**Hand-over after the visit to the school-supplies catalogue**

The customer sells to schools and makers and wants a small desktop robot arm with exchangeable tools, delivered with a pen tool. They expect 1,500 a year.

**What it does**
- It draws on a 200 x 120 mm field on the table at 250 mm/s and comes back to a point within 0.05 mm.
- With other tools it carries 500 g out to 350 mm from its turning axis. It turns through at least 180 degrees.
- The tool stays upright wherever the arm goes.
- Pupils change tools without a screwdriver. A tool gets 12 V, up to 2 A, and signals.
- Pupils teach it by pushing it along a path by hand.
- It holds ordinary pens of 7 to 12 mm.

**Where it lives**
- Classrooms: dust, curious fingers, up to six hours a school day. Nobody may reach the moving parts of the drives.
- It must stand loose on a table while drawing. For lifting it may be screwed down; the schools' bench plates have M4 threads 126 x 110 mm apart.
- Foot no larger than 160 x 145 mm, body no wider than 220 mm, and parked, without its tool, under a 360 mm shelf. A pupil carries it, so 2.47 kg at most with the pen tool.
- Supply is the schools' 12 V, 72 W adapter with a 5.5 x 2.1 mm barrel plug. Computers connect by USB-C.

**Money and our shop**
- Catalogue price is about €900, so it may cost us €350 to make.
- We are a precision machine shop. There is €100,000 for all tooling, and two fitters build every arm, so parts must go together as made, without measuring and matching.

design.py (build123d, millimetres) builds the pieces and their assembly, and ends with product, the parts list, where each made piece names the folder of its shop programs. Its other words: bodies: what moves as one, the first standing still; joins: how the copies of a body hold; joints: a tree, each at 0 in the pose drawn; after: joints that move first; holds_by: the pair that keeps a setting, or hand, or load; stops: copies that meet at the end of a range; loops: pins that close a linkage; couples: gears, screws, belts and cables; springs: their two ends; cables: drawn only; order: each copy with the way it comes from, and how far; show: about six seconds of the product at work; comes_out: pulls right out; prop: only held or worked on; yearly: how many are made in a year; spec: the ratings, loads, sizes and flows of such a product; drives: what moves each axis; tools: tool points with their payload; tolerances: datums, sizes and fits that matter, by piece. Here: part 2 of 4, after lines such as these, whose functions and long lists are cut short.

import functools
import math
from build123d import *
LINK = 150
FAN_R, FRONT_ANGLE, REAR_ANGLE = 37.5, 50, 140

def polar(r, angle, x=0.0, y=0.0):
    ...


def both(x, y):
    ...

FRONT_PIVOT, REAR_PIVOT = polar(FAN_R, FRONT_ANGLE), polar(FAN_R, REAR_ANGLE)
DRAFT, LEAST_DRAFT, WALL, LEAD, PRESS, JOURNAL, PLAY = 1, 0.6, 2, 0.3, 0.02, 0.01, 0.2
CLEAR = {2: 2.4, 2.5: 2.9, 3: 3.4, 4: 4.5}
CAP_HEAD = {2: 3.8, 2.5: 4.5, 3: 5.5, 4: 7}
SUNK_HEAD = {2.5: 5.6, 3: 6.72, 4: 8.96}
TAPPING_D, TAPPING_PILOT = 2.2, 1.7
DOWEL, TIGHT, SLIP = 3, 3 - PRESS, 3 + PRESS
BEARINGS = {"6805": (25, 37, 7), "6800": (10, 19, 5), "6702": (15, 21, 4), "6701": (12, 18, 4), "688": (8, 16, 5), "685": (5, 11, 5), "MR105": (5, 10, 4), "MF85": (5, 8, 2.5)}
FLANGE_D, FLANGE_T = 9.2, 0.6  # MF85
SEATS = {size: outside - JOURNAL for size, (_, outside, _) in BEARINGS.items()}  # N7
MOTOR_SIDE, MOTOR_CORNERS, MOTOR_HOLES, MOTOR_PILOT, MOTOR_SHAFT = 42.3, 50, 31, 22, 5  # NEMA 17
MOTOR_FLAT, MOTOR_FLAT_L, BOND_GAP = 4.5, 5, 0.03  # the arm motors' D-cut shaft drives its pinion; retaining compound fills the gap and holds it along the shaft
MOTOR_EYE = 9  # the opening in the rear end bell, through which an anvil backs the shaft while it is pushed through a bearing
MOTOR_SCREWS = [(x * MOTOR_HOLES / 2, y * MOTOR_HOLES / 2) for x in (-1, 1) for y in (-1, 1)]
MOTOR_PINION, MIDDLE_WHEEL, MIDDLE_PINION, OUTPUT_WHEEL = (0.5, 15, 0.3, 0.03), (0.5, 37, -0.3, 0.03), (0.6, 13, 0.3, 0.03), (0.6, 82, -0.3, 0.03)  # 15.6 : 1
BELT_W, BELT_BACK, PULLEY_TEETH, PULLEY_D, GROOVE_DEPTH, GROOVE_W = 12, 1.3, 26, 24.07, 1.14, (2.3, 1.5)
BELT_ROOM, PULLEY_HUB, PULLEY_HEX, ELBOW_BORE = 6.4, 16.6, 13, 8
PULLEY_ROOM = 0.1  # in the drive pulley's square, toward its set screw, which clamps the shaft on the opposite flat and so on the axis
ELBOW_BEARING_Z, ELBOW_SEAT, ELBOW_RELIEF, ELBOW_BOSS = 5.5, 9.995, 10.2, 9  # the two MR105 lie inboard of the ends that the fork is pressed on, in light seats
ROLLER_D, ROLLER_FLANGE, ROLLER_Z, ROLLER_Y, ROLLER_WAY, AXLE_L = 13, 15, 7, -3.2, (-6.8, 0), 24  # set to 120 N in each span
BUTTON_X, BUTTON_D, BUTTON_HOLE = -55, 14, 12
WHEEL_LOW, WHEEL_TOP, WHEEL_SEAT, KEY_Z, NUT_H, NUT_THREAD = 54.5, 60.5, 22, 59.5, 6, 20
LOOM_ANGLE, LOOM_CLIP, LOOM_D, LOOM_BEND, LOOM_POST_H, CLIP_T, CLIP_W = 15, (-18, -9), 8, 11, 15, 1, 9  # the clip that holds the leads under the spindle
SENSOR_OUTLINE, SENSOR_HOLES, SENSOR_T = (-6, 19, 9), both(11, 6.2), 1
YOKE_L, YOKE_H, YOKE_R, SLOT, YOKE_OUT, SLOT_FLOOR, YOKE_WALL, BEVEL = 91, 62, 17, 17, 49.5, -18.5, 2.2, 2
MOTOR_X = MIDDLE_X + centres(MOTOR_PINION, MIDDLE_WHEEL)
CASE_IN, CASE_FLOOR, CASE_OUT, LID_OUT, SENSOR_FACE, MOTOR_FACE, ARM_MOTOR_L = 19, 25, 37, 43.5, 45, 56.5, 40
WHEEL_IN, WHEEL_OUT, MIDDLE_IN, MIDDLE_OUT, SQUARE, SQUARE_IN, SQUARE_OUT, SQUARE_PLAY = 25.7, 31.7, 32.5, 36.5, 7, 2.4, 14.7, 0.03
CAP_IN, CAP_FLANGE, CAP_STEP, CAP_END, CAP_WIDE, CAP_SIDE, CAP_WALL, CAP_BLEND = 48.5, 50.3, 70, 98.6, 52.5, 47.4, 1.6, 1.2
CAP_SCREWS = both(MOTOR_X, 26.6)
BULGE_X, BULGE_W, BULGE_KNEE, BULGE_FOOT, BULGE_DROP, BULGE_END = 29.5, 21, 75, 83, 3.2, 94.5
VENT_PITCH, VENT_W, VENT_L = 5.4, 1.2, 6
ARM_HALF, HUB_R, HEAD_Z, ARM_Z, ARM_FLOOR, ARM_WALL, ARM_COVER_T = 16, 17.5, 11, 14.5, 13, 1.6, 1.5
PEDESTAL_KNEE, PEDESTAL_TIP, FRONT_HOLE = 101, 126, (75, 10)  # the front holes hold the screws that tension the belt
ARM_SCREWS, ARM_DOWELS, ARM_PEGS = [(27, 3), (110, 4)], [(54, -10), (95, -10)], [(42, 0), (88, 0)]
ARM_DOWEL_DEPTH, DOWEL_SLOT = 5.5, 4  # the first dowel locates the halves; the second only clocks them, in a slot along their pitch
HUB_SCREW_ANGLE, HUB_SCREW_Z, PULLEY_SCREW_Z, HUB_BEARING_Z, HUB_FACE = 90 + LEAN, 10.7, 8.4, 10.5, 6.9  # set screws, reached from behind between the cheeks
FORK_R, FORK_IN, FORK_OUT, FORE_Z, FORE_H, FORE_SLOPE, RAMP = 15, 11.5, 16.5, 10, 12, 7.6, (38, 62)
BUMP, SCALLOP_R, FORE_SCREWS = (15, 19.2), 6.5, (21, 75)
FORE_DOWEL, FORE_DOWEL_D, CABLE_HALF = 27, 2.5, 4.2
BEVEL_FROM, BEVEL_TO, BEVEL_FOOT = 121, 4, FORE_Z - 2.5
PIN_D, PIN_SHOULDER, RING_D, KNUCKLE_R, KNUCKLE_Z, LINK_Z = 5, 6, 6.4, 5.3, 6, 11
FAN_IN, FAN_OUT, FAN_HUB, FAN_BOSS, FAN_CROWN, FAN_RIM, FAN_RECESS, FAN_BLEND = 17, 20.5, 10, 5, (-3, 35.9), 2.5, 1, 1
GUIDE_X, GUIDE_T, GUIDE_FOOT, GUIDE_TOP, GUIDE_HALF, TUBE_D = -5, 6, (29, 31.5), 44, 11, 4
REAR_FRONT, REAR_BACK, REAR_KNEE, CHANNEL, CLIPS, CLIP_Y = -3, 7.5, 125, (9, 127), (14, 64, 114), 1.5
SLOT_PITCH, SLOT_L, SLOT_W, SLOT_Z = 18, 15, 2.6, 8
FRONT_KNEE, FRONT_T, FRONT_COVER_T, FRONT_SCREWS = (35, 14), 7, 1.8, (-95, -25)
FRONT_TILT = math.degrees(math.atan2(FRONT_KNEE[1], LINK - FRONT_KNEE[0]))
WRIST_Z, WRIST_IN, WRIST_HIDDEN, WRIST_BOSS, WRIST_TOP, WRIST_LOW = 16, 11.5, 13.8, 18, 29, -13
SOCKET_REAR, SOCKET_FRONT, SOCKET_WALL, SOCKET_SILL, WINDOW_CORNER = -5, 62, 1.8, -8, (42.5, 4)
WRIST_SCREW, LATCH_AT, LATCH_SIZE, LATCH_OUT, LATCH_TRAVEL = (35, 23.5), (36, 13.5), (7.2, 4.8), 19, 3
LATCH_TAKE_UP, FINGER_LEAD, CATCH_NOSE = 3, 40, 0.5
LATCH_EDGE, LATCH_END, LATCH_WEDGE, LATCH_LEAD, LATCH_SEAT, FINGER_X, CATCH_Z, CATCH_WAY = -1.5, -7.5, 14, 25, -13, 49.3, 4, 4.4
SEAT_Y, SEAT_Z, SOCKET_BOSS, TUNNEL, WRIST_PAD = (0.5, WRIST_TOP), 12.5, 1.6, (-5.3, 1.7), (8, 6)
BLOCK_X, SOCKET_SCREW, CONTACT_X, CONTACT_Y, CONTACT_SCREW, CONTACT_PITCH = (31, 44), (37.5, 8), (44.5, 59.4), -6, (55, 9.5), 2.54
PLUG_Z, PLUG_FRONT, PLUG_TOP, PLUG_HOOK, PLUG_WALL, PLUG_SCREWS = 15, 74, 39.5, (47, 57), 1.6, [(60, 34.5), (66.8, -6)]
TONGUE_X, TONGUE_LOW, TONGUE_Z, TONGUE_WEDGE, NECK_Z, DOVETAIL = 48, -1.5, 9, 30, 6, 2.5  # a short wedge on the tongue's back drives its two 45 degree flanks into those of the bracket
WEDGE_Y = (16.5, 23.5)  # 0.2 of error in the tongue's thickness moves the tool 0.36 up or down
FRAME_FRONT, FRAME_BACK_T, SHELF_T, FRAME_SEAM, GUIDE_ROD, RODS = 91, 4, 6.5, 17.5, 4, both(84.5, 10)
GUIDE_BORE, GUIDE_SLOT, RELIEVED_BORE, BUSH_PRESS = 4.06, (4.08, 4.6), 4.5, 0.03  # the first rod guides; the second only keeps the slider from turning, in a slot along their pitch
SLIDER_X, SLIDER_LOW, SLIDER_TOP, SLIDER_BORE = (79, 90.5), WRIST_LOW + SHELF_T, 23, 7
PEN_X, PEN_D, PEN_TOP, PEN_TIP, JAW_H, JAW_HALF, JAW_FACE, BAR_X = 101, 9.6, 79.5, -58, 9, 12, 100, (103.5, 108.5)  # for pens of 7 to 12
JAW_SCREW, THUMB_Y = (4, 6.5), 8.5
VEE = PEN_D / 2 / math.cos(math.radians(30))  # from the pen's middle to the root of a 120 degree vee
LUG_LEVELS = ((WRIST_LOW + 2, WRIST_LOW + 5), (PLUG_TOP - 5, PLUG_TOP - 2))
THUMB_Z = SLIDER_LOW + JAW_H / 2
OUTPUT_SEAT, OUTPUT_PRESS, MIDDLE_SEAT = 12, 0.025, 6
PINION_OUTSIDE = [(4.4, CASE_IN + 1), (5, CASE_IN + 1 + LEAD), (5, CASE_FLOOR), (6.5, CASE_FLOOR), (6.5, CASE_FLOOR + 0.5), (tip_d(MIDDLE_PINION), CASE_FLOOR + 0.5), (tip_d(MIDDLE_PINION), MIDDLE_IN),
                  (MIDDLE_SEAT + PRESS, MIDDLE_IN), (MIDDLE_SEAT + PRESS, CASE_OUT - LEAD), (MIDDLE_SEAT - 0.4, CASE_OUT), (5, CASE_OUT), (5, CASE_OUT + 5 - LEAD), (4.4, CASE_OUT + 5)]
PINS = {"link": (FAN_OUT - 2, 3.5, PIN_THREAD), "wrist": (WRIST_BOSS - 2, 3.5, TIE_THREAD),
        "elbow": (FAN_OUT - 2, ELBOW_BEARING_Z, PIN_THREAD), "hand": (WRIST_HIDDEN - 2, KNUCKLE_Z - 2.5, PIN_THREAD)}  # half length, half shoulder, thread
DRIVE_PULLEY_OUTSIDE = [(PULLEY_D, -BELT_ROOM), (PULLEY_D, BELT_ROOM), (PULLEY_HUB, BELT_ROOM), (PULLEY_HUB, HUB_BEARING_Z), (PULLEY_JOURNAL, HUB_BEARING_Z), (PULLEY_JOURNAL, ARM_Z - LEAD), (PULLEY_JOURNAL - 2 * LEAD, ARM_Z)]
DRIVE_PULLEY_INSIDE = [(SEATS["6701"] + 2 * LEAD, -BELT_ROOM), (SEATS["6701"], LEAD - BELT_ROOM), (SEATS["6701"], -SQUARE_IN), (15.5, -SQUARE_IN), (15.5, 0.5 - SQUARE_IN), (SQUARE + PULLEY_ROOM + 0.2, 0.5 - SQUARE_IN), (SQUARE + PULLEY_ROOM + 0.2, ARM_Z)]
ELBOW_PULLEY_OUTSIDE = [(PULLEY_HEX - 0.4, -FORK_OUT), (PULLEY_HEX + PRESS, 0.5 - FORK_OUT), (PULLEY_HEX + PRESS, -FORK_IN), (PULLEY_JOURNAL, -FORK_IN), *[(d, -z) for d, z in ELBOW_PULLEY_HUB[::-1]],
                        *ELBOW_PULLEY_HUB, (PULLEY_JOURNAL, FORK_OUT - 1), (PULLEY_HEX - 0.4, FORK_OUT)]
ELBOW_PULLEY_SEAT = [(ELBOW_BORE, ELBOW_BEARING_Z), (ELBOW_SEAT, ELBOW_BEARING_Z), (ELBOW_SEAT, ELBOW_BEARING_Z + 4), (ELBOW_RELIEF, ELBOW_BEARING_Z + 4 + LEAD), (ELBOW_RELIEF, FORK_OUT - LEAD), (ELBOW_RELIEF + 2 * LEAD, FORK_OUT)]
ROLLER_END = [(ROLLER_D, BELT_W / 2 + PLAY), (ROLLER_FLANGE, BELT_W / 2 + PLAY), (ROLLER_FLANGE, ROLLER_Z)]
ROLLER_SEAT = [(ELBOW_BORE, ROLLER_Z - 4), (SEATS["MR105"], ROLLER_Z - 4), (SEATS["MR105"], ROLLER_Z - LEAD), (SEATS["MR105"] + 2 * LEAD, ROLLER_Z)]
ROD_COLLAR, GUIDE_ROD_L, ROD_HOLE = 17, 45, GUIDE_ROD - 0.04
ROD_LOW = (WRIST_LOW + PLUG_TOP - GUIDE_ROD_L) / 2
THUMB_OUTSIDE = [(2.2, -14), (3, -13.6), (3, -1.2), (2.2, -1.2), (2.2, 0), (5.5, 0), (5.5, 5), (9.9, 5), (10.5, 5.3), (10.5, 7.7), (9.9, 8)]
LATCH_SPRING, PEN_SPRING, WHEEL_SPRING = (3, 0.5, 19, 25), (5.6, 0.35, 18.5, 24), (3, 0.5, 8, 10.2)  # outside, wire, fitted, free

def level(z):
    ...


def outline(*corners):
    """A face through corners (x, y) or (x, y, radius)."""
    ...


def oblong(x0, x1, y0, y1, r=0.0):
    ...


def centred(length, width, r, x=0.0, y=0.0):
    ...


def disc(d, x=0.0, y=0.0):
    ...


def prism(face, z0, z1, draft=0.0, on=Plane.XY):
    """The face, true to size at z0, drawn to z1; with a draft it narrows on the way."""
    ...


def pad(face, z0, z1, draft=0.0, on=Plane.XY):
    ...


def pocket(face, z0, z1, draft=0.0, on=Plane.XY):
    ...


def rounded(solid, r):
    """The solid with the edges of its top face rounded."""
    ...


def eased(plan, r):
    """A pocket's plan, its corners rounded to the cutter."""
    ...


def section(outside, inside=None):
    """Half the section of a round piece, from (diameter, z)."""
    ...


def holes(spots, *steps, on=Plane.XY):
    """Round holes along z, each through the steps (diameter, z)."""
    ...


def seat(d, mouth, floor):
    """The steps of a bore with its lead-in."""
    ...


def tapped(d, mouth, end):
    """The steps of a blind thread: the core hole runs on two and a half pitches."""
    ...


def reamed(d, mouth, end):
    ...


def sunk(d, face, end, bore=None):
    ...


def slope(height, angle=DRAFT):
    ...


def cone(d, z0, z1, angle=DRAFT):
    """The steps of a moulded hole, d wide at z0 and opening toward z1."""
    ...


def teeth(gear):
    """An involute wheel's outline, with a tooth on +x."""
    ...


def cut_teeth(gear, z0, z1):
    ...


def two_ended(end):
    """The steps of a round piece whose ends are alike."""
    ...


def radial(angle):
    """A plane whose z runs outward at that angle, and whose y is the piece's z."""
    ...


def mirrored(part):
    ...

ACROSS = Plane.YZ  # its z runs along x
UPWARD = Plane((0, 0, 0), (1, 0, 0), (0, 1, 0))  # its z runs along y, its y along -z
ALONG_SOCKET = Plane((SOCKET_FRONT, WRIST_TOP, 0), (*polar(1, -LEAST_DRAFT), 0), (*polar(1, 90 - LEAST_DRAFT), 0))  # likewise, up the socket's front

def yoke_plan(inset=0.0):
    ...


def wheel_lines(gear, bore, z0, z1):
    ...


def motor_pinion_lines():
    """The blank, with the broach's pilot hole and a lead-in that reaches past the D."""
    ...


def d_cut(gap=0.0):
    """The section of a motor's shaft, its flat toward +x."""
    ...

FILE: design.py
def make_motor_pinion():
    with BuildPart() as p:
        revolve(section(*motor_pinion_lines()), Axis.Z)
        pocket(d_cut(BOND_GAP), 0, CASE_OUT - MIDDLE_IN)
        cut_teeth(MOTOR_PINION, 0, CASE_OUT - MIDDLE_IN)
    return p.part


def make_middle_wheel():
    with BuildPart() as p:
        revolve(section(*wheel_lines(MIDDLE_WHEEL, MIDDLE_SEAT, MIDDLE_IN, MIDDLE_OUT)), Axis.Z)
        cut_teeth(MIDDLE_WHEEL, MIDDLE_IN, MIDDLE_OUT)
    return p.part


def make_pinion_shaft():
    with BuildPart() as p:
        revolve(section(PINION_OUTSIDE), Axis.Z)
        cut_teeth(MIDDLE_PINION, CASE_FLOOR + 0.5, MIDDLE_IN)
    return p.part


def cap_body(inset):
    """The motor cap's hood, from outside or, with an inset, from inside."""
    low, wide = CAP_FLANGE if not inset else CAP_IN, CAP_WIDE - 2 * inset - 1.6 * bool(inset)
    hood = rounded(prism(centred(CAP_SIDE - 2 * inset, CAP_SIDE - 2 * inset, 11 - inset, MOTOR_X), low, CAP_END - inset, 0.5), CAP_BLEND - inset / 2)
    step = rounded(prism(centred(wide, wide, 12.5 - inset, MOTOR_X), low, CAP_STEP - inset, DRAFT), CAP_BLEND - inset / 2)
    x, half = MOTOR_X + BULGE_X - inset, BULGE_W / 2 - inset
    knee, foot, end = (z - inset for z in (BULGE_KNEE, BULGE_FOOT, BULGE_END))
    ridge = prism(oblong(MOTOR_X, x + 1, -half, half), low, end, DRAFT)
    nose = prism(outline((x - 10, low), (x, low), (x - slope(knee - low), knee, 3), (x - BULGE_DROP, foot, 3), (x - BULGE_DROP - slope(end - foot), end, 1.5), (x - 10, end)), -20, 20, on=Plane.XZ)
    bulge = ridge & nose
    flanks = [e for e in bulge.edges() if e.center().X > x - BULGE_DROP - 2 and e.center().Z > low + 1 and e.bounding_box().size.Y < 1]
    return hood + step + (bulge if inset else bulge.fillet(CAP_BLEND, flanks))


def make_motor_cap():
    flange = YOKE_WALL - slope(YOKE_OUT - CASE_IN, LEAST_DRAFT) + 0.25
    with BuildPart() as p:
        add(cap_body(0))
        pad(yoke_plan(flange), CAP_IN, CAP_FLANGE, DRAFT)
        for x, y in CAP_SCREWS:  # tabs that hold the cover's rim
            pad(centred(6, 3.2, 0.8, x, math.copysign(YOKE_H / 2 - 2.1, y)), YOKE_OUT, CAP_FLANGE + 0.6, DRAFT)
        add(cap_body(CAP_WALL), mode=Mode.SUBTRACT)
        holes(CAP_SCREWS, (CLEAR[2], CAP_IN), (CLEAR[2], CAP_FLANGE), *cone(4, CAP_FLANGE, CAP_STEP + 1, 0.5))
        with BuildSketch(level(CAP_END)), Locations((MOTOR_X, 0)), PolarLocations(0, 4):
            with Locations(*[(18, k * VENT_PITCH) for k in range(-2, 3)]):
                Rectangle(VENT_L, VENT_W)
            with Locations(Pos(*polar(22.3, 45)) * Rot(0, 0, 45)):
                Rectangle(VENT_L, VENT_W)
        extrude(amount=-CAP_WALL, mode=Mode.SUBTRACT)
    return p.part


# ================================================================ arm
def pedestal_plan(inset=0.0):
    with BuildSketch() as s:
        Circle(HUB_R - inset)
        half = ARM_HALF - inset
        add(outline((0, -half), (PEDESTAL_KNEE - inset / 3, -half, 14), (PEDESTAL_TIP - 1.8 * inset, 0, 5), (PEDESTAL_KNEE - inset / 3, half, 14), (0, half)))
    return s.sketch


def square_hole(z0, z1, angle=0.0, room=0.0):
    with BuildSketch(level(z0)) as s:
        with Locations(polar(room / 2, angle)):
            Rectangle(SQUARE + room, SQUARE + room, rotation=angle)
        Circle((SQUARE + room) / 2 + 0.1)
    extrude(s.sketch, z1 - z0, mode=Mode.SUBTRACT)


def arm_plan(inset, head):
    half, r = ARM_HALF - inset, FORK_R - head
    with BuildSketch() as s:
        Circle(HUB_R - inset)
        add([outline((0, -half), (LINK - 20, -half), (LINK, -r), (LINK, r), (LINK - 20, half), (0, half)), disc(2 * r, LINK)])
    return s.sketch


@functools.cache
def upper_arm_shell():
    """What both halves of the upper arm have."""
    (x, z), (slack, tight) = FRONT_HOLE, ROLLER_WAY
    with BuildPart() as p:
        pad(arm_plan(0, 0), 0, HEAD_Z)
        pad(pedestal_plan(), HEAD_Z, ARM_Z)
        with BuildSketch(mode=Mode.PRIVATE) as s:  # room for the belt
            add(arm_plan(ARM_WALL, 1.1))
            add([disc(8, *at) for at in ARM_SCREWS], mode=Mode.SUBTRACT)
            add([outline((a - 4.5, -ARM_HALF), (a + 4.5, -ARM_HALF), (a + 4.5, b + 4.5, 4.4), (a - 4.5, b + 4.5, 4.4)) for a, b in ARM_DOWELS], mode=Mode.SUBTRACT)
        pocket(eased(s.sketch, 2), 0, BELT_ROOM)
        pocket(eased(s.sketch & oblong(-HUB_R, LINK - 13, -HUB_R, HUB_R), 2), BELT_ROOM, HEAD_Z - ARM_WALL)
        pocket(eased(s.sketch & oblong(-HUB_R, PEDESTAL_KNEE - 3, -HUB_R, HUB_R), 2), BELT_ROOM, ARM_FLOOR)
        pad(outline((x - 5, -ARM_HALF), (x + 5, -ARM_HALF), (x + 5, tight + 5, 4.9), (x - 5, tight + 5, 4.9)), ROLLER_Z + 0.4, ARM_FLOOR)  # the roller's axle slides in this
        with BuildSketch(level(ROLLER_Z)):
            SlotCenterPoint((x, (slack + tight) / 2), (x, tight), PIN_D + 0.05)
        extrude(amount=AXLE_L / 2 + 0.1 - ROLLER_Z, mode=Mode.SUBTRACT)
        holes([(x, -z)], (3, -ARM_HALF), (3, slack), on=UPWARD)
        holes([(LINK, 0)], *seat(SEATS["6702"], BELT_ROOM, BELT_ROOM + 4), (19, BELT_ROOM + 4), (19, HEAD_Z))
        holes(ARM_PEGS, (3, ARM_FLOOR), (3, ARM_Z))
    return p.part


def make_upper_arm():
    with BuildPart() as p:
        add(upper_arm_shell())
        with BuildSketch(level(HUB_FACE)) as s:  # hub on the shoulder's output shaft, with a rib for its set screw
            Circle(HUB_R - 1)
            Circle(HUB_R - ARM_WALL, mode=Mode.SUBTRACT)
            add(Rot(0, 0, HUB_SCREW_ANGLE) * oblong(0, HUB_R, -8, 8), mode=Mode.INTERSECT)
            add([disc(18), Rot(0, 0, HUB_SCREW_ANGLE) * oblong(0, HUB_R - ARM_WALL, -4, 4)])
            fillet([v for v in s.vertices() if abs(abs(Vector(v).dot(radial(HUB_SCREW_ANGLE).x_dir)) - 4) < 0.01], 2)
        extrude(amount=ARM_FLOOR - HUB_FACE)
        pad(disc(13.6), BELT_ROOM, HUB_FACE)
        pad(disc(BEARINGS["6701"][0]), SQUARE_IN, BELT_ROOM)  # the drive pulley's near bearing sits here
        square_hole(SQUARE_IN, ARM_Z, HUB_SCREW_ANGLE)
        holes([(0, HUB_SCREW_Z)], (4, 0), (4, HUB_R), on=radial(HUB_SCREW_ANGLE))
        holes(ARM_DOWELS[:1], *reamed(SLIP, 0, ARM_DOWEL_DEPTH))
        with BuildSketch(), Locations(ARM_DOWELS[1]):
            SlotOverall(DOWEL_SLOT, SLIP)
        extrude(amount=ARM_DOWEL_DEPTH, mode=Mode.SUBTRACT)
        holes(ARM_SCREWS, *tapped(3, 0, 9))
    return p.part


def make_far_upper_arm():
    lip = HUB_BEARING_Z - 0.6
    with BuildPart() as p:
        add(upper_arm_shell())
        pad(disc(25.4), lip, ARM_FLOOR)  # seat of the drive pulley's far bearing
        holes([(0, 0)], *seat(SEATS["6702"], ARM_Z, HUB_BEARING_Z), (19, HUB_BEARING_Z), (19, lip))
        holes([(0, PULLEY_SCREW_Z)], (3.2, 0), (3.2, HUB_R), on=radial(HUB_SCREW_ANGLE))  # way in for the pulley's set screw
        holes(ARM_DOWELS, *reamed(TIGHT, 0, ARM_DOWEL_DEPTH))
        holes(ARM_SCREWS, (CLEAR[3], 0), (CLEAR[3], 9), (6, 9), (6, ARM_Z))
    return mirrored(p.part)


def make_arm_cover():
    with BuildPart() as p:
        pad(pedestal_plan(), ARM_Z, ARM_Z + ARM_COVER_T)
        chamfer(p.edges().group_by(Axis.Z)[-1], 0.5)
        for x, y in ARM_PEGS:  # crossed ribs as pegs
            pad(centred(2.7, 0.8, 0, x, y), ARM_Z, ARM_FLOOR, DRAFT)
            pad(centred(0.8, 2.7, 0, x, y), ARM_Z, ARM_FLOOR, DRAFT)
        holes([(0, 0)], (20, ARM_Z), (20, ARM_Z + ARM_COVER_T))
    return p.part


def pulley_corners():
    """The section of 3GT pulley bar."""
    tip, (mouth, floor) = PULLEY_D / 2, GROOVE_W
    flank = [(tip, math.degrees(mouth / 2 / tip), 0.25), (tip - GROOVE_DEPTH, math.degrees(floor / 2 / (tip - GROOVE_DEPTH)), 0.7)]
    groove = [(r, -a, edge) for r, a, edge in flank] + flank[::-1]
    return [(*polar(r, 360 * k / PULLEY_TEETH + a), edge) for k in range(PULLEY_TEETH) for r, a, edge in groove]


def cut_grooves():
    pocket(Face(disc(PULLEY_D + 1).outer_wire(), [outline(*pulley_corners()).outer_wire()]), -BELT_ROOM, BELT_ROOM)


def make_drive_pulley():
    with BuildPart() as p:
        revolve(section([(d + 0.2 * (d == PULLEY_D), z) for d, z in DRIVE_PULLEY_OUTSIDE], DRIVE_PULLEY_INSIDE), Axis.Z)
        cut_grooves()
        square_hole(0.5 - SQUARE_IN, ARM_Z, room=PULLEY_ROOM)
        holes([(0, PULLEY_SCREW_Z)], (3, 0), (3, PULLEY_D / 2), on=radial(0))
    return p.part


def elbow_pulley_blank():
    with BuildPart() as p:
        revolve(section([(d + 0.2 * (d == PULLEY_D), z) for d, z in ELBOW_PULLEY_OUTSIDE], two_ended(ELBOW_PULLEY_SEAT)), Axis.Z)
        with BuildSketch(level(FORK_IN)):
            Circle(PULLEY_HUB / 2)
            RegularPolygon(PULLEY_HEX / 2 + PRESS, 6, major_radius=False, mode=Mode.SUBTRACT)
        extrude(amount=FORK_OUT - FORK_IN, mode=Mode.SUBTRACT)
    return p.part


def make_elbow_pulley():  # its hexagon is pressed into the near half of the forearm and drives it; its round end only centres the far half
    with BuildPart() as p:
        add(elbow_pulley_blank())
        cut_grooves()
    return p.part


def make_belt_roller():  # its flanges guide the belt
    with BuildPart() as p:
        revolve(section(two_ended(ROLLER_END), two_ended(ROLLER_SEAT)), Axis.Z)
    return p.part


def along_forearm(back, up=0.0):
    """A point on the forearm's shank, so far back from the wrist pivot and up from its middle."""
    return polar(up, 90 - FORE_SLOPE, *polar(back, 180 - FORE_SLOPE, LINK))


def ramp_profile():
    """How the fork narrows to the shank, as (x, z)."""
    return outline((RAMP[0] - 10, FORK_OUT), (RAMP[0] + 2, FORK_OUT, 12), (RAMP[1] - 2, FORE_Z, 20), (LINK + 10, FORE_Z), (LINK + 10, FORK_OUT + 5), (RAMP[0] - 10, FORK_OUT + 5))


def forearm_screws():
    return [along_forearm(back, -2) for back in FORE_SCREWS] + [BUMP]


@functools.cache
def forearm_shell():
    """What both halves of the forearm have."""
    half = FORE_H / 2
    shank = lambda a, b, r: outline((*along_forearm(a, -4.4), r), (*along_forearm(b, -4.4), r), (*along_forearm(b, 4.4), r), (*along_forearm(a, 4.4), r))
    with BuildPart() as p:
        with BuildSketch():
            Circle(FORK_R)
            add(outline(polar(FORK_R, -55), (*along_forearm(110, -half), 28), along_forearm(0, -half), along_forearm(0, half), (*along_forearm(117, half), 2), (28.5, 15.2, SCALLOP_R), (BUMP[0] + 1.5, BUMP[1] + 8.6, 7.5), polar(FORK_R, 128)))
            add(disc(FORE_H, LINK))
        extrude(amount=FORK_OUT)
        pocket(ramp_profile(), -40, 40, on=Plane.XZ)
        crest = [Pos(*along_forearm(s, half)) * Solid.make_cone(0, slope(10, 30), 10, level(BEVEL_FOOT)) for s in (BEVEL_FROM, BEVEL_TO)]
        groove = Plane((*along_forearm(BEVEL_FROM, half), BEVEL_FOOT), (*polar(1, 90 - FORE_SLOPE), 0), (*polar(1, -FORE_SLOPE), 0))
        add([*crest, prism(outline((0, 0), (slope(10, 30), 10), (-slope(10, 30), 10)), 0, BEVEL_FROM - BEVEL_TO, on=groove)], mode=Mode.SUBTRACT)
        pocket(outline((-30, 40), (2, 40), (2, 17.2, 1), (8, 17.2, 2), (11, 16, 2), (22, 16, 2), (22, 10), (49, 0.3), (49, -30), (-30, -30)), 0, FORK_IN)
        with BuildSketch():  # the tool cable's way, rounded where it leaves
            mouth = [(*along_forearm(7, half + 0.1), 3), along_forearm(2, half + 0.1), along_forearm(2, 8), along_forearm(15, 8), along_forearm(15, half + 0.1), (*along_forearm(13, half + 0.1), 0.8), (*along_forearm(13, 4.4), 0.8)]
            add(outline((18, 11.5), (34, 10, 10), along_forearm(102, -4.4), (*along_forearm(7, -4.4), 2), *mouth, along_forearm(102, 4.4), (30, 15.2, 10), (18, 16)))
        extrude(amount=CABLE_HALF, mode=Mode.SUBTRACT)
        for a, b in ((FORE_DOWEL, FORE_SCREWS[0]), (FORE_SCREWS[1], FORE_SCREWS[1])):
            pad(outline(along_forearm(a + 2.7, -5), along_forearm(b - 2.7, -5), (*along_forearm(b - 2.7, 0.7), 2.6), (*along_forearm(a + 2.7, 0.7), 2.6)), 0, CABLE_HALF)
        for a, b in ((100, FORE_SCREWS[1] + 5), (FORE_SCREWS[1] - 5, FORE_DOWEL + 5)):
            pocket(shank(a, b, 2.2), CABLE_HALF, FORE_Z - 2)
        holes([(LINK, 0)], (10.2, FORE_Z), (10.2, KNUCKLE_Z - FLANGE_T), *seat(SEATS["MF85"], KNUCKLE_Z - FLANGE_T, 0))
    return p.part

def make_forearm():
    with BuildPart() as p:
        add(forearm_shell())
        with BuildSketch(level(FORK_IN)):  # for the elbow pulley
            RegularPolygon(PULLEY_HEX / 2, 6, major_radius=False)
            Circle(PULLEY_HEX / 2 + 0.1)
        extrude(amount=FORK_OUT - FORK_IN, mode=Mode.SUBTRACT)
        holes(forearm_screws(), *tapped(2.5, 0, 7.2))
        holes([along_forearm(FORE_DOWEL, -2)], *reamed(FORE_DOWEL_D + PRESS, 0, 6.5))  # the dowel alone clocks the far half, and enters before the pulley does
    return p.part


def make_far_forearm():
    with BuildPart() as p:
        add(forearm_shell())
        holes([(0, 0)], *seat(PULLEY_HEX, FORK_IN, FORK_OUT))  # for the elbow pulley's round end
        holes(forearm_screws(), (CLEAR[2.5], 0), (CLEAR[2.5], 6), (5, 6), (5, FORK_OUT))
        holes([along_forearm(FORE_DOWEL, -2)], *reamed(FORE_DOWEL_D - PRESS, 0, 4.5))
    return mirrored(p.part)


def fan_plan(inset=0.0):
    r = FAN_BOSS - inset
    with BuildSketch() as s:
        with BuildLine():
            rear, front = polar(r, 112, *REAR_PIVOT), polar(r, 80, *FRONT_PIVOT)
            ThreePointArc(rear, (FAN_CROWN[0], FAN_CROWN[1] - inset), front)
            ThreePointArc(front, polar(r, 20, *FRONT_PIVOT), polar(r, FRONT_ANGLE - 90, *FRONT_PIVOT))
            Polyline(polar(r, FRONT_ANGLE - 90, *FRONT_PIVOT), polar(r * math.sqrt(2), FRONT_ANGLE - 135), polar(r, REAR_ANGLE + 90, *REAR_PIVOT))
            ThreePointArc(polar(r, REAR_ANGLE + 90, *REAR_PIVOT), polar(r, 170, *REAR_PIVOT), rear)
        make_face()
    return s.sketch


@functools.cache
def make_elbow_plate():
    pivots = [FRONT_PIVOT, REAR_PIVOT]
    with BuildPart() as p:
        with BuildSketch(level(FAN_IN)) as s:
            add(fan_plan())
            Circle(FAN_HUB)
            fillet([v for v in s.vertices() if v.Y > 0.1 and math.hypot(v.X, v.Y) < FAN_HUB + 0.1], 1.6)
        extrude(amount=FAN_OUT - FAN_IN)
        fillet(p.edges().group_by(Axis.Z)[-1], FAN_BLEND)
        with BuildSketch(level(FAN_OUT)) as s:
            add(fan_plan(FAN_RIM))
            Circle(FAN_HUB, mode=Mode.SUBTRACT)
            with Locations(*pivots):
                Circle(FAN_BOSS, mode=Mode.SUBTRACT)
            fillet([v for v in s.vertices() if min(math.dist((v.X, v.Y), at) for at in [(0, 0), *pivots]) < FAN_HUB + 0.1], 1.6)
        extrude(amount=-FAN_RECESS, mode=Mode.SUBTRACT)
        for x, y in pivots:
            pad(disc(2 * FAN_BOSS - 0.4, x, y), KNUCKLE_Z + 0.4, FAN_IN)
            pad(disc(RING_D, x, y), KNUCKLE_Z, KNUCKLE_Z + 0.4)
        pad(disc(ELBOW_BOSS), ELBOW_BEARING_Z + 4.4, FAN_IN)  # reaches into the elbow pulley, to its bearing's inner ring
        pad(disc(RING_D), ELBOW_BEARING_Z + 4, ELBOW_BEARING_Z + 4.4)
        holes([(0, 0), *pivots], *sunk(3, FAN_OUT, KNUCKLE_Z, PIN_D))
        pocket(oblong(GUIDE_X - GUIDE_T / 2 - 1.2, GUIDE_X + GUIDE_T / 2 + 1.2, GUIDE_FOOT[0] - 0.1, GUIDE_FOOT[1] + 0.1, 1.1), FAN_IN, FAN_IN + 1.5)  # for the tube guide
    return p.part


def make_far_elbow_plate():
    return mirrored(make_elbow_plate())


def make_tube_guide():
    """Drawn across the arm: x runs across, y up, z along the tube."""
    low, high = GUIDE_FOOT
    eye = GUIDE_TOP - 3.6
    with BuildPart() as p:
        with BuildSketch():
            add(oblong(-FAN_IN - 1.3, FAN_IN + 1.3, low, high))
            add(outline((-GUIDE_HALF, high), (GUIDE_HALF, high), (GUIDE_HALF, GUIDE_TOP, 2.5), (-GUIDE_HALF, GUIDE_TOP, 2.5)))
            add(oblong(WALL - GUIDE_HALF, GUIDE_HALF - WALL, high, GUIDE_TOP - WALL, 1), mode=Mode.SUBTRACT)
            add([disc(TUBE_D + 3.6, 0, eye), centred(TUBE_D + 3.6, GUIDE_TOP - eye, 0, 0, (GUIDE_TOP + eye) / 2)])
            add([disc(TUBE_D + 0.2, 0, eye), oblong(-1.5, 1.5, eye, GUIDE_TOP + 1)], mode=Mode.SUBTRACT)
        extrude(amount=GUIDE_T / 2, both=True)
    return p.part


def pin_outside(kind):
    half, shoulder, _ = PINS[kind]
    return two_ended([(PIN_SHOULDER, shoulder), (PIN_D, shoulder), (PIN_D, half - LEAD), (PIN_D - 2 * LEAD, half)])


def make_pin(kind):
    half, _, depth = PINS[kind]
    with BuildPart() as p:
        revolve(section(pin_outside(kind)), Axis.Z)
        for way in (-1, 1):
            holes([(0, 0)], *tapped(3, way * half, way * (half - depth)))
    return p.part


def knuckles(spots):
    """Narrows a link's ends to the eyes for two MF85 bearings."""
    half = KNUCKLE_Z - FLANGE_T
    for x, y in spots:
        pad(disc(2 * KNUCKLE_R, x, y), -half, half)
        for way in (-1, 1):
            pocket(disc(13, x, y), way * half, way * LINK_Z)
    holes(spots, *seat(SEATS["MF85"], half, 0), *seat(SEATS["MF85"], -half, 0)[::-1])


def make_rear_link():
    with BuildPart() as p:
        pad(outline((1, -3), (LINK - 1, REAR_FRONT), (LINK - 1, 2.5), (REAR_KNEE + 4, REAR_BACK, 10), (7, REAR_BACK, 3), (1, 3)), -LINK_Z, LINK_Z)
        knuckles([(0, 0), (LINK, 0)])
        pocket(oblong(*CHANNEL, ARM_WALL - LINK_Z, LINK_Z - ARM_WALL, 2.2), REAR_FRONT + 1.5, REAR_BACK, on=UPWARD)
        pocket(oblong(-2, LINK - 5, -CABLE_HALF, CABLE_HALF), KNUCKLE_R + 0.1, REAR_BACK, on=UPWARD)  # the cable comes and goes here
        with BuildSketch(UPWARD.offset(REAR_FRONT)), Locations((sum(CHANNEL) / 2, 0)), GridLocations(SLOT_PITCH, 2 * SLOT_Z, 6, 2):
            SlotOverall(SLOT_L, SLOT_W)
        extrude(amount=1.5, mode=Mode.SUBTRACT)
        with BuildSketch(level(-LINK_Z)), Locations(*[(x, CLIP_Y) for x in CLIPS]):
            SlotOverall(6.2, 2.2)
        extrude(amount=2 * LINK_Z, mode=Mode.SUBTRACT)
    return p.part


def make_cable_strip():
    """Drawn face up: x along the rear link, z toward its back."""
    inner, barb = LINK_Z - ARM_WALL - 0.1, CLIP_Y + 1
    with BuildPart() as p:
        pad(oblong(CHANNEL[0] + 3, REAR_KNEE - 2, -LINK_Z, LINK_Z, 1), REAR_BACK, REAR_BACK + 1.5)
        chamfer(p.edges().group_by(Axis.Z)[-1], 0.5)
        for side in (-1, 1):  # snap hooks, each with a notch for its core
            hook = [(inner - 1.2, REAR_BACK), (inner - 1, barb - 1.8), (inner - 0.1, barb - 1.8), (inner + 0.5, barb - 0.4), (inner + 0.5, barb), (inner - 0.1, barb), (inner - 0.2, REAR_BACK)]
            for x in CLIPS:
                add(prism(outline(*[(side * y, z) for y, z in hook]), x - 2, x + 2, on=ACROSS) & prism(centred(3.6, 30, 0, x), REAR_BACK, 0, DRAFT))
                pocket(centred(4, 3, 0, x, side * (inner + 1.3)), REAR_BACK, REAR_BACK + 1.5, -DRAFT)
    return p.part


def front_line(up):
    """The front link's upper pivot, knee and lower pivot, moved up; its long leg lies on x, the lower pivot at the origin."""
    top, knee = polar(LINK, 180 + FRONT_TILT), -math.hypot(LINK - FRONT_KNEE[0], FRONT_KNEE[1])
    angle = math.degrees(math.atan2(-top[1], knee - top[0]))
    return polar(up, angle + 90, *top), (knee - slope(up, angle / 2) * math.copysign(1, up), up), (0, up)


def front_band(low, high):
    (a, b, c), (d, e, f) = front_line(low), front_line(high)
    return outline(a, (*b, 8 + low), c, f, (*e, 8 + high), d)


def make_front_link():
    top, knee, low = front_line(0)
    with BuildPart() as p:
        pad(front_band(-FRONT_T / 2, FRONT_T / 2), -LINK_Z, LINK_Z)
        knuckles([top, low])
        pocket(oblong(knee[0] + 5, -10, WALL - LINK_Z, LINK_Z - WALL, 3.2), 1.5 - FRONT_T / 2, FRONT_T / 2, on=UPWARD)
        holes([(x, 0) for x in FRONT_SCREWS], (CLEAR[2], -FRONT_T / 2), (CLEAR[2], 0), on=UPWARD)
    return p.part


def make_front_cover():
    top, _, low = front_line(0)
    inner, outer = KNUCKLE_R + 0.1, KNUCKLE_R + 1.1
    with BuildPart() as p:
        pad(front_band(FRONT_T / 2, FRONT_T / 2 + FRONT_COVER_T), -LINK_Z, LINK_Z)
        chamfer([e for face in p.faces() if face.normal_at().Y > 0.6 for e in face.edges() if abs(abs(e.center().Z) - LINK_Z) < 1e-6], 1)
        for x, y in (top, low):
            pocket(oblong(x - 12, x + 6.2, y - 9, y + 12) if x else oblong(-6.2, 9, -9, 9), -LINK_Z, LINK_Z)
        with BuildSketch(level(-KNUCKLE_Z)):  # tongues over the eyes
            add([disc(2 * outer, *top), disc(2 * outer), front_band(FRONT_T / 2, FRONT_T / 2 + 1.2) & oblong(top[0] + 2, top[0] + 8, -30, 30), oblong(-8, -2, FRONT_T / 2, FRONT_T / 2 + 1.2)])
            add([disc(2 * inner, *top), disc(2 * inner), front_band(-7.5, FRONT_T / 2), oblong(-9, 9, -9, 0.8), oblong(top[0] - 9, top[0] + 9, top[1] - 9, top[1] + 0.8)], mode=Mode.SUBTRACT)
        extrude(amount=2 * KNUCKLE_Z)
        for x in FRONT_SCREWS:
            pad(disc(4.8, x), FRONT_T / 2, 1.5 - FRONT_T / 2, DRAFT, UPWARD)
        holes([(x, 0) for x in FRONT_SCREWS], *cone(TAPPING_PILOT, FRONT_T / 2 + 0.3, 1.5 - FRONT_T / 2, 0.5), on=UPWARD)
    return p.part


# ================================================================ wrist
def socket_window(gap=0.0):
    x, y = WINDOW_CORNER
    return outline((-20, y + gap), (x - gap - 0.3, y + gap, 8), (x - gap, WRIST_TOP + 10), (-20, WRIST_TOP + 10))


def socket_face(y, inset=0.0):
    """Where the socket's front wall stands at that height."""
    return SOCKET_FRONT - slope(WRIST_TOP - y, LEAST_DRAFT) - inset, y


def tongue_back(y, inset=0.0):
    """Upright above and below its wedge."""
    return TONGUE_X + slope(WEDGE_Y[1] - min(max(y, WEDGE_Y[0]), WEDGE_Y[1]), TONGUE_WEDGE) + inset, y


def dovetail(gap, low, high, draft=0.0):
    """Half of the tool's tongue and neck between those heights; with a gap, its room in the bracket. Wedge and flank have none."""
    side, neck_z, foot, crown = TONGUE_Z + gap, NECK_Z + gap, -DOVETAIL - gap, -slope(CATCH_WAY, draft)
    plan = outline((-20, 0), (1, 0), (1, -neck_z), (foot, -neck_z), (foot + neck_z - side, -side), (-20, -side))
    wedge = [(tongue_back(y, crown - gap)[0], y + gap / slope(1, TONGUE_WEDGE)) for y in WEDGE_Y[::-1]]
    return prism(plan, -40, 10, on=ALONG_SOCKET) & prism(outline(tongue_back(low, crown - gap), (SOCKET_FRONT + 5, low), (SOCKET_FRONT + 5, high), tongue_back(high, crown - gap), *wedge), 0, side, draft)


@functools.cache
def wrist_shell():
    """What both halves of the wrist bracket have."""
    floor = WRIST_LOW + SOCKET_WALL
    with BuildPart() as p:
        with BuildSketch() as s:
            add(outline((-3, 3), (-3, -3), (8, floor, 6), (BLOCK_X[0] - 2.5, floor), (BLOCK_X[0], floor + SOCKET_BOSS), (BLOCK_X[1], floor + SOCKET_BOSS), (BLOCK_X[1], WRIST_TOP), (FRONT_PIVOT[0] - 2.5, WRIST_TOP), (6, 7.5, 12)))
            Circle(4.5)
            add(disc(11, *FRONT_PIVOT))
        extrude(amount=WRIST_HIDDEN)
        pad(s.sketch & socket_window(0.1), WRIST_HIDDEN, WRIST_Z)
        pad(disc(11, *FRONT_PIVOT), WRIST_Z, WRIST_BOSS)
        with BuildSketch():
            add(oblong(-10, BLOCK_X[0], -20, 40))
        extrude(amount=KNUCKLE_Z + 0.4, mode=Mode.SUBTRACT)
        with BuildSketch(level(KNUCKLE_Z + 0.4)):
            add(oblong(-10, BLOCK_X[0], -20, 40))
            add([disc(11, *FRONT_PIVOT), oblong(FRONT_PIVOT[0], BLOCK_X[0], FRONT_PIVOT[1] - 5.5, WRIST_TOP)], mode=Mode.SUBTRACT)
        extrude(amount=WRIST_IN - KNUCKLE_Z - 0.4, mode=Mode.SUBTRACT)
        pad(disc(RING_D, *FRONT_PIVOT), KNUCKLE_Z, KNUCKLE_Z + 0.4)
        pad(disc(RING_D + 0.4), KNUCKLE_Z, WRIST_IN)
        low, high = SEAT_Y  # the tool's seat, with a way for its catch
        pad(outline((BLOCK_X[1] - 1, low - 2), (BLOCK_X[1], low - 2), (BLOCK_X[1], low, 1.7), socket_face(low, SOCKET_WALL + LEAD), socket_face(high, SOCKET_WALL + LEAD), (BLOCK_X[1] - 1, high)), 0, SEAT_Z)
        add(dovetail(LEAD, low - 1, high + 1), mode=Mode.SUBTRACT)
        pocket(oblong(BLOCK_X[1], SOCKET_FRONT, low - 2, high), 0, CATCH_WAY)
        pocket(oblong(BLOCK_X[0] - 1, BLOCK_X[1] + 1, *TUNNEL), 0, CATCH_WAY)  # the tool cable's way
        holes([FRONT_PIVOT], *sunk(3, WRIST_BOSS, KNUCKLE_Z, PIN_D))
        holes([(0, 0)], *sunk(3, WRIST_HIDDEN, KNUCKLE_Z, PIN_D))
        holes([(SOCKET_SCREW[0], -SOCKET_SCREW[1])], *tapped(2.5, floor + SOCKET_BOSS, floor + SOCKET_BOSS + 7.5), on=UPWARD)
    return p.part


def latch_plan(gap=0.0):
    return centred(LATCH_SIZE[0] + 2 * gap, LATCH_SIZE[1] + 2 * gap, 2.2 + gap, *LATCH_AT)


def latch_way(depth):
    """Room for the latch's finger to travel in."""
    (x, y), half = LATCH_AT, LATCH_SIZE[1] / 2 + 0.15
    pocket(latch_plan(0.15) + oblong(x, tongue_back(y, 2)[0], y - half, y + half, 2.1), 0, depth)


def make_wrist_bracket():
    with BuildPart() as p:
        add(wrist_shell())
        holes([WRIST_SCREW], (CLEAR[3], 0), (CLEAR[3], 8), (6, 8), (6, WRIST_Z))
        pocket(latch_plan(0.15), 0, WRIST_Z)
        latch_way(LATCH_EDGE + LATCH_TAKE_UP)
    return p.part


def make_far_wrist_bracket():
    with BuildPart() as p:
        add(wrist_shell())
        holes([WRIST_SCREW], *tapped(3, 0, 9))
        latch_way(LATCH_TRAVEL - LATCH_END)
        holes([LATCH_AT], (3.3, LATCH_TRAVEL - LATCH_END), (3.3, -LATCH_SEAT))
    return mirrored(p.part)


def latch_wedge(z):
    """A point (y, z) of the sloping face between the latch's finger and the tool's catch."""
    return LATCH_AT[1] - LATCH_SIZE[1] / 2 + slope(z - LATCH_EDGE + CATCH_Z, LATCH_WEDGE), z


def make_latch():
    """Its spring drives the finger on over the catch until the tool's dovetail is tight; the travel that is left follows a tool that sits 0.6 low."""
    (x, y), half, widest, spring = LATCH_AT, LATCH_SIZE[1] / 2, LATCH_EDGE - CATCH_Z, LATCH_SEAT + LATCH_SPRING[2]
    nose = latch_wedge(LATCH_EDGE)[0] + 0.4
    with BuildPart() as p:
        pad(latch_plan(), widest, LATCH_OUT, 0.5)
        fillet(p.edges().group_by(Axis.Z)[-1], 0.6)
        finger, plan = outline(latch_wedge(widest), latch_wedge(LATCH_EDGE), (nose, LATCH_EDGE), (y + half, LATCH_EDGE - slope(y + half - nose, FINGER_LEAD)), (y + half, widest)), oblong(x, FINGER_X, y - half, y + half)
        add(prism(finger, x, FINGER_X, on=ACROSS) & prism(plan, widest, 0, 0.5))
        pad(latch_plan() + plan, widest, LATCH_END, 0.5)
        holes([LATCH_AT], *cone(1.9, LATCH_OUT - 1.6, spring, 0.5), *cone(3.1, spring, LATCH_END, 0.5))
    return p.part


def socket_plan(inset=0.0):
    rear, front, half = SOCKET_REAR - slope(17, LEAST_DRAFT) + inset, SOCKET_FRONT - inset, WRIST_Z + 0.15 - inset
    return outline((rear, -half, 2.6 - inset), (front, -half, 4 - inset), (front, half, 4 - inset), (rear, half, 2.6 - inset))


def socket_openings():
    """At the rear for the forearm, and in front for the tool's neck."""
    high, z = WINDOW_CORNER[1] + 1, NECK_Z + 0.4
    return [prism(outline((SOCKET_SILL, -14), (high, -14.4), (high, 14.4), (SOCKET_SILL, 14)), SOCKET_REAR - 30, 0, on=ACROSS),
            prism(outline((TONGUE_LOW - 1, -z), (WRIST_TOP, -z - 0.35), (WRIST_TOP, z + 0.35), (TONGUE_LOW - 1, z)), SOCKET_FRONT - 4, SOCKET_FRONT + 1, on=ACROSS)]


def make_socket_housing():
    floor = WRIST_LOW + SOCKET_WALL
    with BuildPart() as p:
        pad(socket_plan(), WRIST_TOP, WRIST_LOW, LEAST_DRAFT, UPWARD)
        fillet(p.edges().group_by(Axis.Y)[0], 1)
        pocket(socket_plan(SOCKET_WALL), WRIST_TOP, floor, LEAST_DRAFT, UPWARD)
        pocket(socket_window(), -20, 20)
        add(socket_openings(), mode=Mode.SUBTRACT)
        for x, y in both(*CONTACT_SCREW):
            pad(disc(4.8, x, y), floor, CONTACT_Y, DRAFT, UPWARD)
        holes(both(*CONTACT_SCREW), *cone(TAPPING_PILOT, floor - 0.8, CONTACT_Y, 0.5), on=UPWARD)
        for x, y in both(*SOCKET_SCREW):
            pad(disc(8, x, y), floor, floor + SOCKET_BOSS, DRAFT, UPWARD)
        holes(both(*SOCKET_SCREW), *sunk(2.5, WRIST_LOW, floor + SOCKET_BOSS), on=UPWARD)
    return p.part


def contact_corners():
    return [(CONTACT_X[0], -12.5, 1), (CONTACT_X[1], -12.5, 1.5), (CONTACT_X[1], 12.5, 1.5), (CONTACT_X[0], 12.5, 1)]


def make_contact_board():
    with BuildPart() as p:
        pad(outline(*contact_corners()), 0, SENSOR_T)
        holes(both(*CONTACT_SCREW), (2.4, 0), (2.4, SENSOR_T))
    return p.part


# ================================================================ pen module
@functools.cache
def plug_shell():
    """What both halves of the tool's plug have. Only its dovetail touches the wrist."""
    w, hook = PLUG_WALL, WRIST_TOP + 0.6
    body = outline(socket_face(WRIST_LOW, -PLAY), (PLUG_FRONT, WRIST_LOW), (PLUG_FRONT, PLUG_TOP), (PLUG_HOOK[1], PLUG_TOP, 3), (PLUG_HOOK[0], hook + 0.6), (PLUG_HOOK[0], hook), socket_face(hook, -PLAY))
    room = outline(socket_face(WRIST_LOW + w, -PLAY - w), (PLUG_FRONT - w, WRIST_LOW + w), (PLUG_FRONT - w, PLUG_TOP - w), (PLUG_HOOK[1] + 0.7, PLUG_TOP - w, 1.5), (PLUG_HOOK[0] + 4.6, hook + w + 0.9),
                   (PLUG_HOOK[0] + 4.6, hook + w), (SOCKET_FRONT + PLAY + w, hook + w))
    with BuildPart() as p:
        pad(body, 0, PLUG_Z, 0.5)
        add(dovetail(0, TONGUE_LOW, hook + 0.5, 0.5) & prism(oblong(TONGUE_X - 2, SOCKET_FRONT + 3, WRIST_LOW, PLUG_TOP), 0, PLUG_Z))
        pocket(room, 0, PLUG_Z - w, 0.5)
        low, top, front = TONGUE_LOW + 5, WRIST_TOP - 0.4, DOVETAIL + 3.7
        pocket(outline(*[(*c, 0.8) for c in (tongue_back(low, w), socket_face(low, front), socket_face(top, front), tongue_back(top, w))], *[tongue_back(y, w) for y in WEDGE_Y[::-1]]), 0, TONGUE_Z - w, 0.5)
        pocket(oblong(SOCKET_FRONT - front - 1, SOCKET_FRONT + 3, low + 1, top - 1), 0, NECK_Z - w, 0.5)
        for low, high in LUG_LEVELS:  # notches for the frame's lugs
            pocket(oblong(PLUG_FRONT - w - 1, PLUG_FRONT + 1, low - 0.1, high + 0.1), 0, 5.1, 0.5)
    return p.part


def plug_bosses(r):
    """Round the two screws, joined to the walls."""
    (x, _), (low_x, low_y) = PLUG_SCREWS
    pad(oblong(x - r, x + r, WRIST_TOP + 1, PLUG_TOP - 1), PLUG_Z - 1, 0, 0.5)
    pad(outline((SOCKET_FRONT + 0.5, low_y - r), (low_x + r, low_y - r, 2), (low_x + r, low_y + r, 2), (SOCKET_FRONT + 0.5, low_y + r)), PLUG_Z - 1, 0, 0.5)


def make_plug():
    with BuildPart() as p:
        add(plug_shell())
        plug_bosses(3.4)
        holes(PLUG_SCREWS, (CLEAR[2], 0), (CLEAR[2], WALL), *cone(4.3, WALL, PLUG_Z, 0.5))
    return p.part


def make_far_plug():
    top, crest = latch_wedge(0)[0], latch_wedge(-CATCH_Z)[0]
    nose = crest - 0.6 - (CATCH_Z - CATCH_NOSE) / slope(1, LATCH_LEAD)
    with BuildPart() as p:
        add(plug_shell())
        plug_bosses(2.2)
        holes(PLUG_SCREWS, *cone(TAPPING_PILOT - 0.1, PLUG_Z - WALL, 0, 0.5))
        catch = prism(outline((nose, 0), (top, 0), (crest, CATCH_Z), (crest - 0.6, CATCH_Z), (nose, CATCH_NOSE)), BLOCK_X[1], SOCKET_FRONT, on=ACROSS)  # the latch's catch; its nose passes beside the finger
        add(catch & prism(outline((BLOCK_X[1] + 1, nose - 1), tongue_back(nose - 1, 0.5), tongue_back(top + 1, 0.5), (BLOCK_X[1] + 1, top + 1)), 0, CATCH_Z + 1, DRAFT))
    return mirrored(p.part)


def frame_half(height, bore=ROD_HOLE):
    """A shelf with its part of the back wall, drawn with the shelf on z = 0."""
    w, half = PLUG_WALL, PLUG_Z - 0.1
    plan = lambda i: outline((PLUG_FRONT + i, i - half), (FRAME_FRONT - 2.5 - 0.4 * i, i - half), (FRAME_FRONT - i, 3 + 0.4 * i - half), (FRAME_FRONT - i, half - 3 - 0.4 * i), (FRAME_FRONT - 2.5 - 0.4 * i, half - i), (PLUG_FRONT + i, half - i))
    with BuildPart() as p:
        pad(plan(0), SHELF_T, 0, 0.5)
        pad(oblong(PLUG_FRONT, PLUG_FRONT + FRAME_BACK_T, -half, half), SHELF_T, height, 0.5)
        pocket(plan(w) & oblong(PLUG_FRONT + FRAME_BACK_T, 100, -20, 20), SHELF_T, WALL, 0.5)
        pocket(oblong(PLUG_FRONT + WALL + 0.2, PLUG_FRONT + FRAME_BACK_T + 1, WALL - half, half - WALL), height, WALL, 0.5)
        for x, y in RODS:
            pad(centred(16, 16, 3.4, x + 4.5, y + math.copysign(4.5, y)) & plan(w / 2), WALL, SHELF_T, 0.5)
        holes(RODS, *reamed(bore, SHELF_T, ROD_LOW - WRIST_LOW))
        with BuildSketch(level(2)):  # the T-lug in the plug
            add([oblong(PLUG_FRONT - w - 0.1, PLUG_FRONT + 0.5, -5, 5), oblong(PLUG_FRONT - w - 1.7, PLUG_FRONT - w - 0.05, -9, 9)])
        extrude(amount=3)
    return p.part


def make_lower_frame():
    return frame_half(FRAME_SEAM - WRIST_LOW)


def make_upper_frame():
    return frame_half(PLUG_TOP - FRAME_SEAM)


def make_slider():
    rear, front = SLIDER_X
    with BuildPart() as p:
        pad(outline((rear, -PLUG_Z), (front - 1.5, -PLUG_Z), (front, 1.5 - PLUG_Z), (front, PLUG_Z - 1.5), (front - 1.5, PLUG_Z), (rear, PLUG_Z)), SLIDER_LOW, SLIDER_TOP)
        floor = ROD_COLLAR - PEN_SPRING[2]  # room for the springs
        holes(RODS, *seat(SLIDER_BORE, SLIDER_TOP, SLIDER_TOP - 4), (SLIDER_BORE - 0.2, SLIDER_TOP - 4), (SLIDER_BORE - 0.2, floor))
        holes(RODS[:1], (GUIDE_BORE, floor), (GUIDE_BORE, SLIDER_LOW))
        with BuildSketch(level(floor)), Locations(RODS[1]):
            SlotOverall(GUIDE_SLOT[1], GUIDE_SLOT[0], rotation=90)
        extrude(amount=SLIDER_LOW - floor, mode=Mode.SUBTRACT)
        holes([(side * JAW_SCREW[0], JAW_SCREW[1]) for side in (-1, 1)], *tapped(3, front, front - 6.5), on=ACROSS)
    return p.part


def make_pen_jaw():
    rear, mouth = SLIDER_X[1], 5.4
    with BuildPart() as p:
        pad(oblong(rear, JAW_FACE, -JAW_HALF, JAW_HALF), SLIDER_LOW, SLIDER_LOW + JAW_H)
        pad(oblong(rear, rear + 2.5, -8, 8), SLIDER_LOW + JAW_H, JAW_SCREW[1] + 4)
        flank = PEN_X - VEE + slope(mouth, 30)
        pocket(outline((JAW_FACE + 1, -mouth), (JAW_FACE + 1, mouth), (flank, mouth, 2.2), (PEN_X - VEE, 0, 2.2), (flank, -mouth, 2.2)), SLIDER_LOW, SLIDER_LOW + JAW_H)
        holes([(side * JAW_SCREW[0], JAW_SCREW[1]) for side in (-1, 1)], (CLEAR[3], rear), (CLEAR[3], rear + 2.5), on=ACROSS)
        holes([(side * THUMB_Y, THUMB_Z) for side in (-1, 1)], (3, rear), (3, JAW_FACE), on=ACROSS)
    return p.part


def make_clamp_bar():
    rear, front = BAR_X
    mouth = (PEN_X + VEE - rear) / slope(1, 30)
    with BuildPart() as p:
        pad(outline((rear, -JAW_HALF), (front, -JAW_HALF, 1), (front, JAW_HALF, 1), (rear, JAW_HALF), (rear, mouth), (PEN_X + VEE, 0, 2.2), (rear, -mouth)), SLIDER_LOW, SLIDER_LOW + JAW_H)
        holes([(side * THUMB_Y, THUMB_Z) for side in (-1, 1)], (CLEAR[3], rear), (CLEAR[3], front), on=ACROSS)
    return p.part


def turned(outside, inside=None):
    with BuildPart() as p:
        revolve(section(outside, inside), Axis.Z)
    return p.part


def make_thumbscrew():
    return turned(THUMB_OUTSIDE)


def make_spring(outside, wire, fitted, free):
    return turned([(outside, 0), (outside, fitted)], [(outside - 2 * wire, 0), (outside - 2 * wire, fitted)])


# ================================================================ bought parts
@functools.cache
def screw(kind, d, length):
    tip = [(0.8 * d, -length), (d, 0.1 * d - length)]
    head = {"cap": lambda: [(d, 0), (CAP_HEAD[d], 0), (CAP_HEAD[d], 0.9 * d), (CAP_HEAD[d] - 0.2 * d, d)],
            "sunk": lambda: [(d, (d - SUNK_HEAD[d]) / 2), (SUNK_HEAD[d], 0)],
            "button": lambda: [(d, 0), (1.9 * d, 0), (1.9 * d, 0.1 * d), (1.55 * d, 0.36 * d), (0.9 * d, 0.55 * d)],
            "pan": lambda: [(d, 0), (1.9 * d, 0), (1.9 * d, 0.45 * d), (1.3 * d, 0.82 * d)]}[kind]()
    with BuildPart() as p:
        revolve(section([(0.4, -length), (d, 1.8 - length)] + head if kind == "pan" else tip + head), Axis.Z)
        with BuildSketch(level(head[-1][1])):
            if kind == "pan":
                Rectangle(2.2, 0.5), Rectangle(0.5, 2.2)
            else:
                RegularPolygon(d * (0.4 if kind == "cap" else 0.33), 6, major_radius=False)
        extrude(amount=-0.35 * d, mode=Mode.SUBTRACT)
    return p.part


@functools.cache
def dowel(d, length):
    return turned([(0.8 * d, 0), (d, 0.1 * d), (d, length - 0.1 * d), (0.8 * d, length)])


@functools.cache
def ring(size, inner):
    """One ring of a ball bearing; the outer one carries the shields."""
    bore, outside, width = BEARINGS[size]
    split = bore + 0.32 * (outside - bore) + 0.45 * (outside - bore < 5.5)
    c = 0.15
    if inner:
        return turned([(split, 0), (split, width)], [(bore + 2 * c, 0), (bore, c), (bore, width - c), (bore + 2 * c, width)])
    top = [(outside, width - FLANGE_T), (FLANGE_D, width - FLANGE_T), (FLANGE_D, width)] if size == "MF85" else [(outside, width - c), (outside - 2 * c, width)]
    land = outside - 0.3 * (outside - bore)
    return turned([(outside - 2 * c, 0), (outside, c), *top], [(land, 0), (land, 0.3), (split + 0.1, 0.3), (split + 0.1, width - 0.3), (land, width - 0.3), (land, width)])


def standoff(d, height, flats, stud):
    with BuildPart() as p:
        with BuildSketch():
            RegularPolygon(flats / 2, 6, major_radius=False)
        extrude(amount=height)
        pad(disc(d), 0, -stud)
        holes([(0, 0)], (d, height), (d, height - 3 * d))
    return p.part


def stator(length):
    """A stepper's body, with its face on z = 0; its flying leads leave the rear end bell toward +x."""
    with BuildPart() as p:
        for z0, z1, corners in ((0, -8, MOTOR_CORNERS), (-8, 9 - length, MOTOR_CORNERS - 2), (9 - length, -length, MOTOR_CORNERS)):
            pad(centred(MOTOR_SIDE, MOTOR_SIDE, 0) & disc(corners), z0, z1)
        pad(disc(MOTOR_PILOT), 0, 2)
        pad(oblong(MOTOR_SIDE / 2, MOTOR_SIDE / 2 + 2, -4, 4), 9 - length, 5 - length)
        holes([(0, 0)], (MOTOR_SHAFT + 0.05, 2), (MOTOR_SHAFT + 0.05, -5), (26, -5), (26, 5 - length), (MOTOR_EYE, 5 - length), (MOTOR_EYE, -length))
        holes(MOTOR_SCREWS, (3, 0), (3, -5))
    return p.part


def rotor(length, shaft, pinion=None, face=0, phase=0):
    """A stepper's rotor; the base's is sold with its pinion, the others with a flat."""
    with BuildPart() as p:
        revolve(section([(MOTOR_SHAFT, -length), (MOTOR_SHAFT, 5.1 - length), (25.6, 5.1 - length), (25.6, -5.1), (MOTOR_SHAFT, -5.1), (MOTOR_SHAFT, shaft - face)]), Axis.Z)
        if pinion:
            pad(Rot(0, 0, phase + 180 + 180 / pinion[1]) * teeth(pinion), shaft - face, shaft)
        else:
            pad(d_cut(), shaft - face, shaft)
    return p.part


def belt_face(out):
    """What the belt encloses, so far outside the pulleys' tips."""
    r, dent, (x, y) = PULLEY_D / 2 + out, ROLLER_D / 2 + BELT_BACK - out, (FRONT_HOLE[0], ROLLER_Y)
    angle = math.degrees(math.atan2(y, x) - math.acos((r + dent) / math.hypot(x, y)))
    leave, meet, across = polar(r, angle), polar(dent, angle + 180, x, y), lambda p: (LINK - p[0], p[1])
    with BuildSketch() as s:
        with BuildLine():
            ThreePointArc((0, r), (-r, 0), leave)
            Line(leave, meet)
            ThreePointArc(meet, (x, y + dent), across(meet))
            Line(across(meet), across(leave))
            ThreePointArc(across(leave), (LINK + r, 0), (LINK, r))
            Line((LINK, r), (0, r))
        make_face()
    return s.sketch


def belt():
    with BuildPart() as p:
        pad(belt_face(BELT_BACK) - belt_face(0), -BELT_W / 2, BELT_W / 2)
    return p.part


def set_screw(d, length):
    with BuildPart() as p:
        revolve(section([(0.65 * d, -length), (d, 0.175 * d - length), (d, 0)]), Axis.Z)
        with BuildSketch():
            RegularPolygon(d / 4, 6, major_radius=False)
        extrude(amount=-d / 2, mode=Mode.SUBTRACT)
    return p.part


def loom_clip():
    """A P-clip, with the top of its tabs on z = 0 and their hole on the origin."""
    y, z = -LOOM_CLIP[1], -CLIP_T - LOOM_D / 2
    with BuildPart() as p:
        pad(disc(LOOM_D + 2 * CLIP_T, y, z) + oblong(-4, y, -2 * CLIP_T, 0) - disc(LOOM_D, y, z), -CLIP_W / 2, CLIP_W / 2, on=ACROSS)
        holes([(0, 0)], (CLEAR[3], 0), (CLEAR[3], -2 * CLIP_T))
    return p.part

def locknut():
    with BuildPart() as p:
        revolve(section([(32, 0), (32, NUT_H - 1.5), (26, NUT_H)], [(NUT_THREAD, 0), (NUT_THREAD, NUT_H)]), Axis.Z)
        with BuildSketch(), PolarLocations(16, 4):
            Rectangle(4, 4)
        extrude(amount=NUT_H, mode=Mode.SUBTRACT)
    return p.part


def power_switch():
    return turned([(10, -17), (10, -12), (BUTTON_HOLE, -12), (BUTTON_HOLE, 0), (BUTTON_D, 0), (BUTTON_D, 1.8), (BUTTON_D - 1.2, 2.6), (BUTTON_D - 5, 2.9)])


def nut(d, flats, height):
    with BuildPart() as p:
        with BuildSketch():
            RegularPolygon(flats / 2, 6, major_radius=False)
            Circle(d / 2, mode=Mode.SUBTRACT)
        extrude(amount=height)
    return p.part


def spring_contacts():
    with BuildPart() as p:
        pad(centred(2.5, 5 * CONTACT_PITCH, 0), 0, 2.2)
        with BuildSketch(level(2.2)), GridLocations(0, CONTACT_PITCH, 1, 5):
            Circle(0.5)
        extrude(amount=TONGUE_LOW - CONTACT_Y - SENSOR_T - 2.2)
    return p.part


def pen():
    return turned([(0.8, PEN_TIP), (4.4, PEN_TIP + 5.5), (5.2, PEN_TIP + 6), (7, -37.5), (PEN_D - 0.4, -37), (PEN_D - 0.6, -10.5), (PEN_D, -10), (PEN_D, PEN_TOP - 2.5), (PEN_D - 0.6, PEN_TOP)])
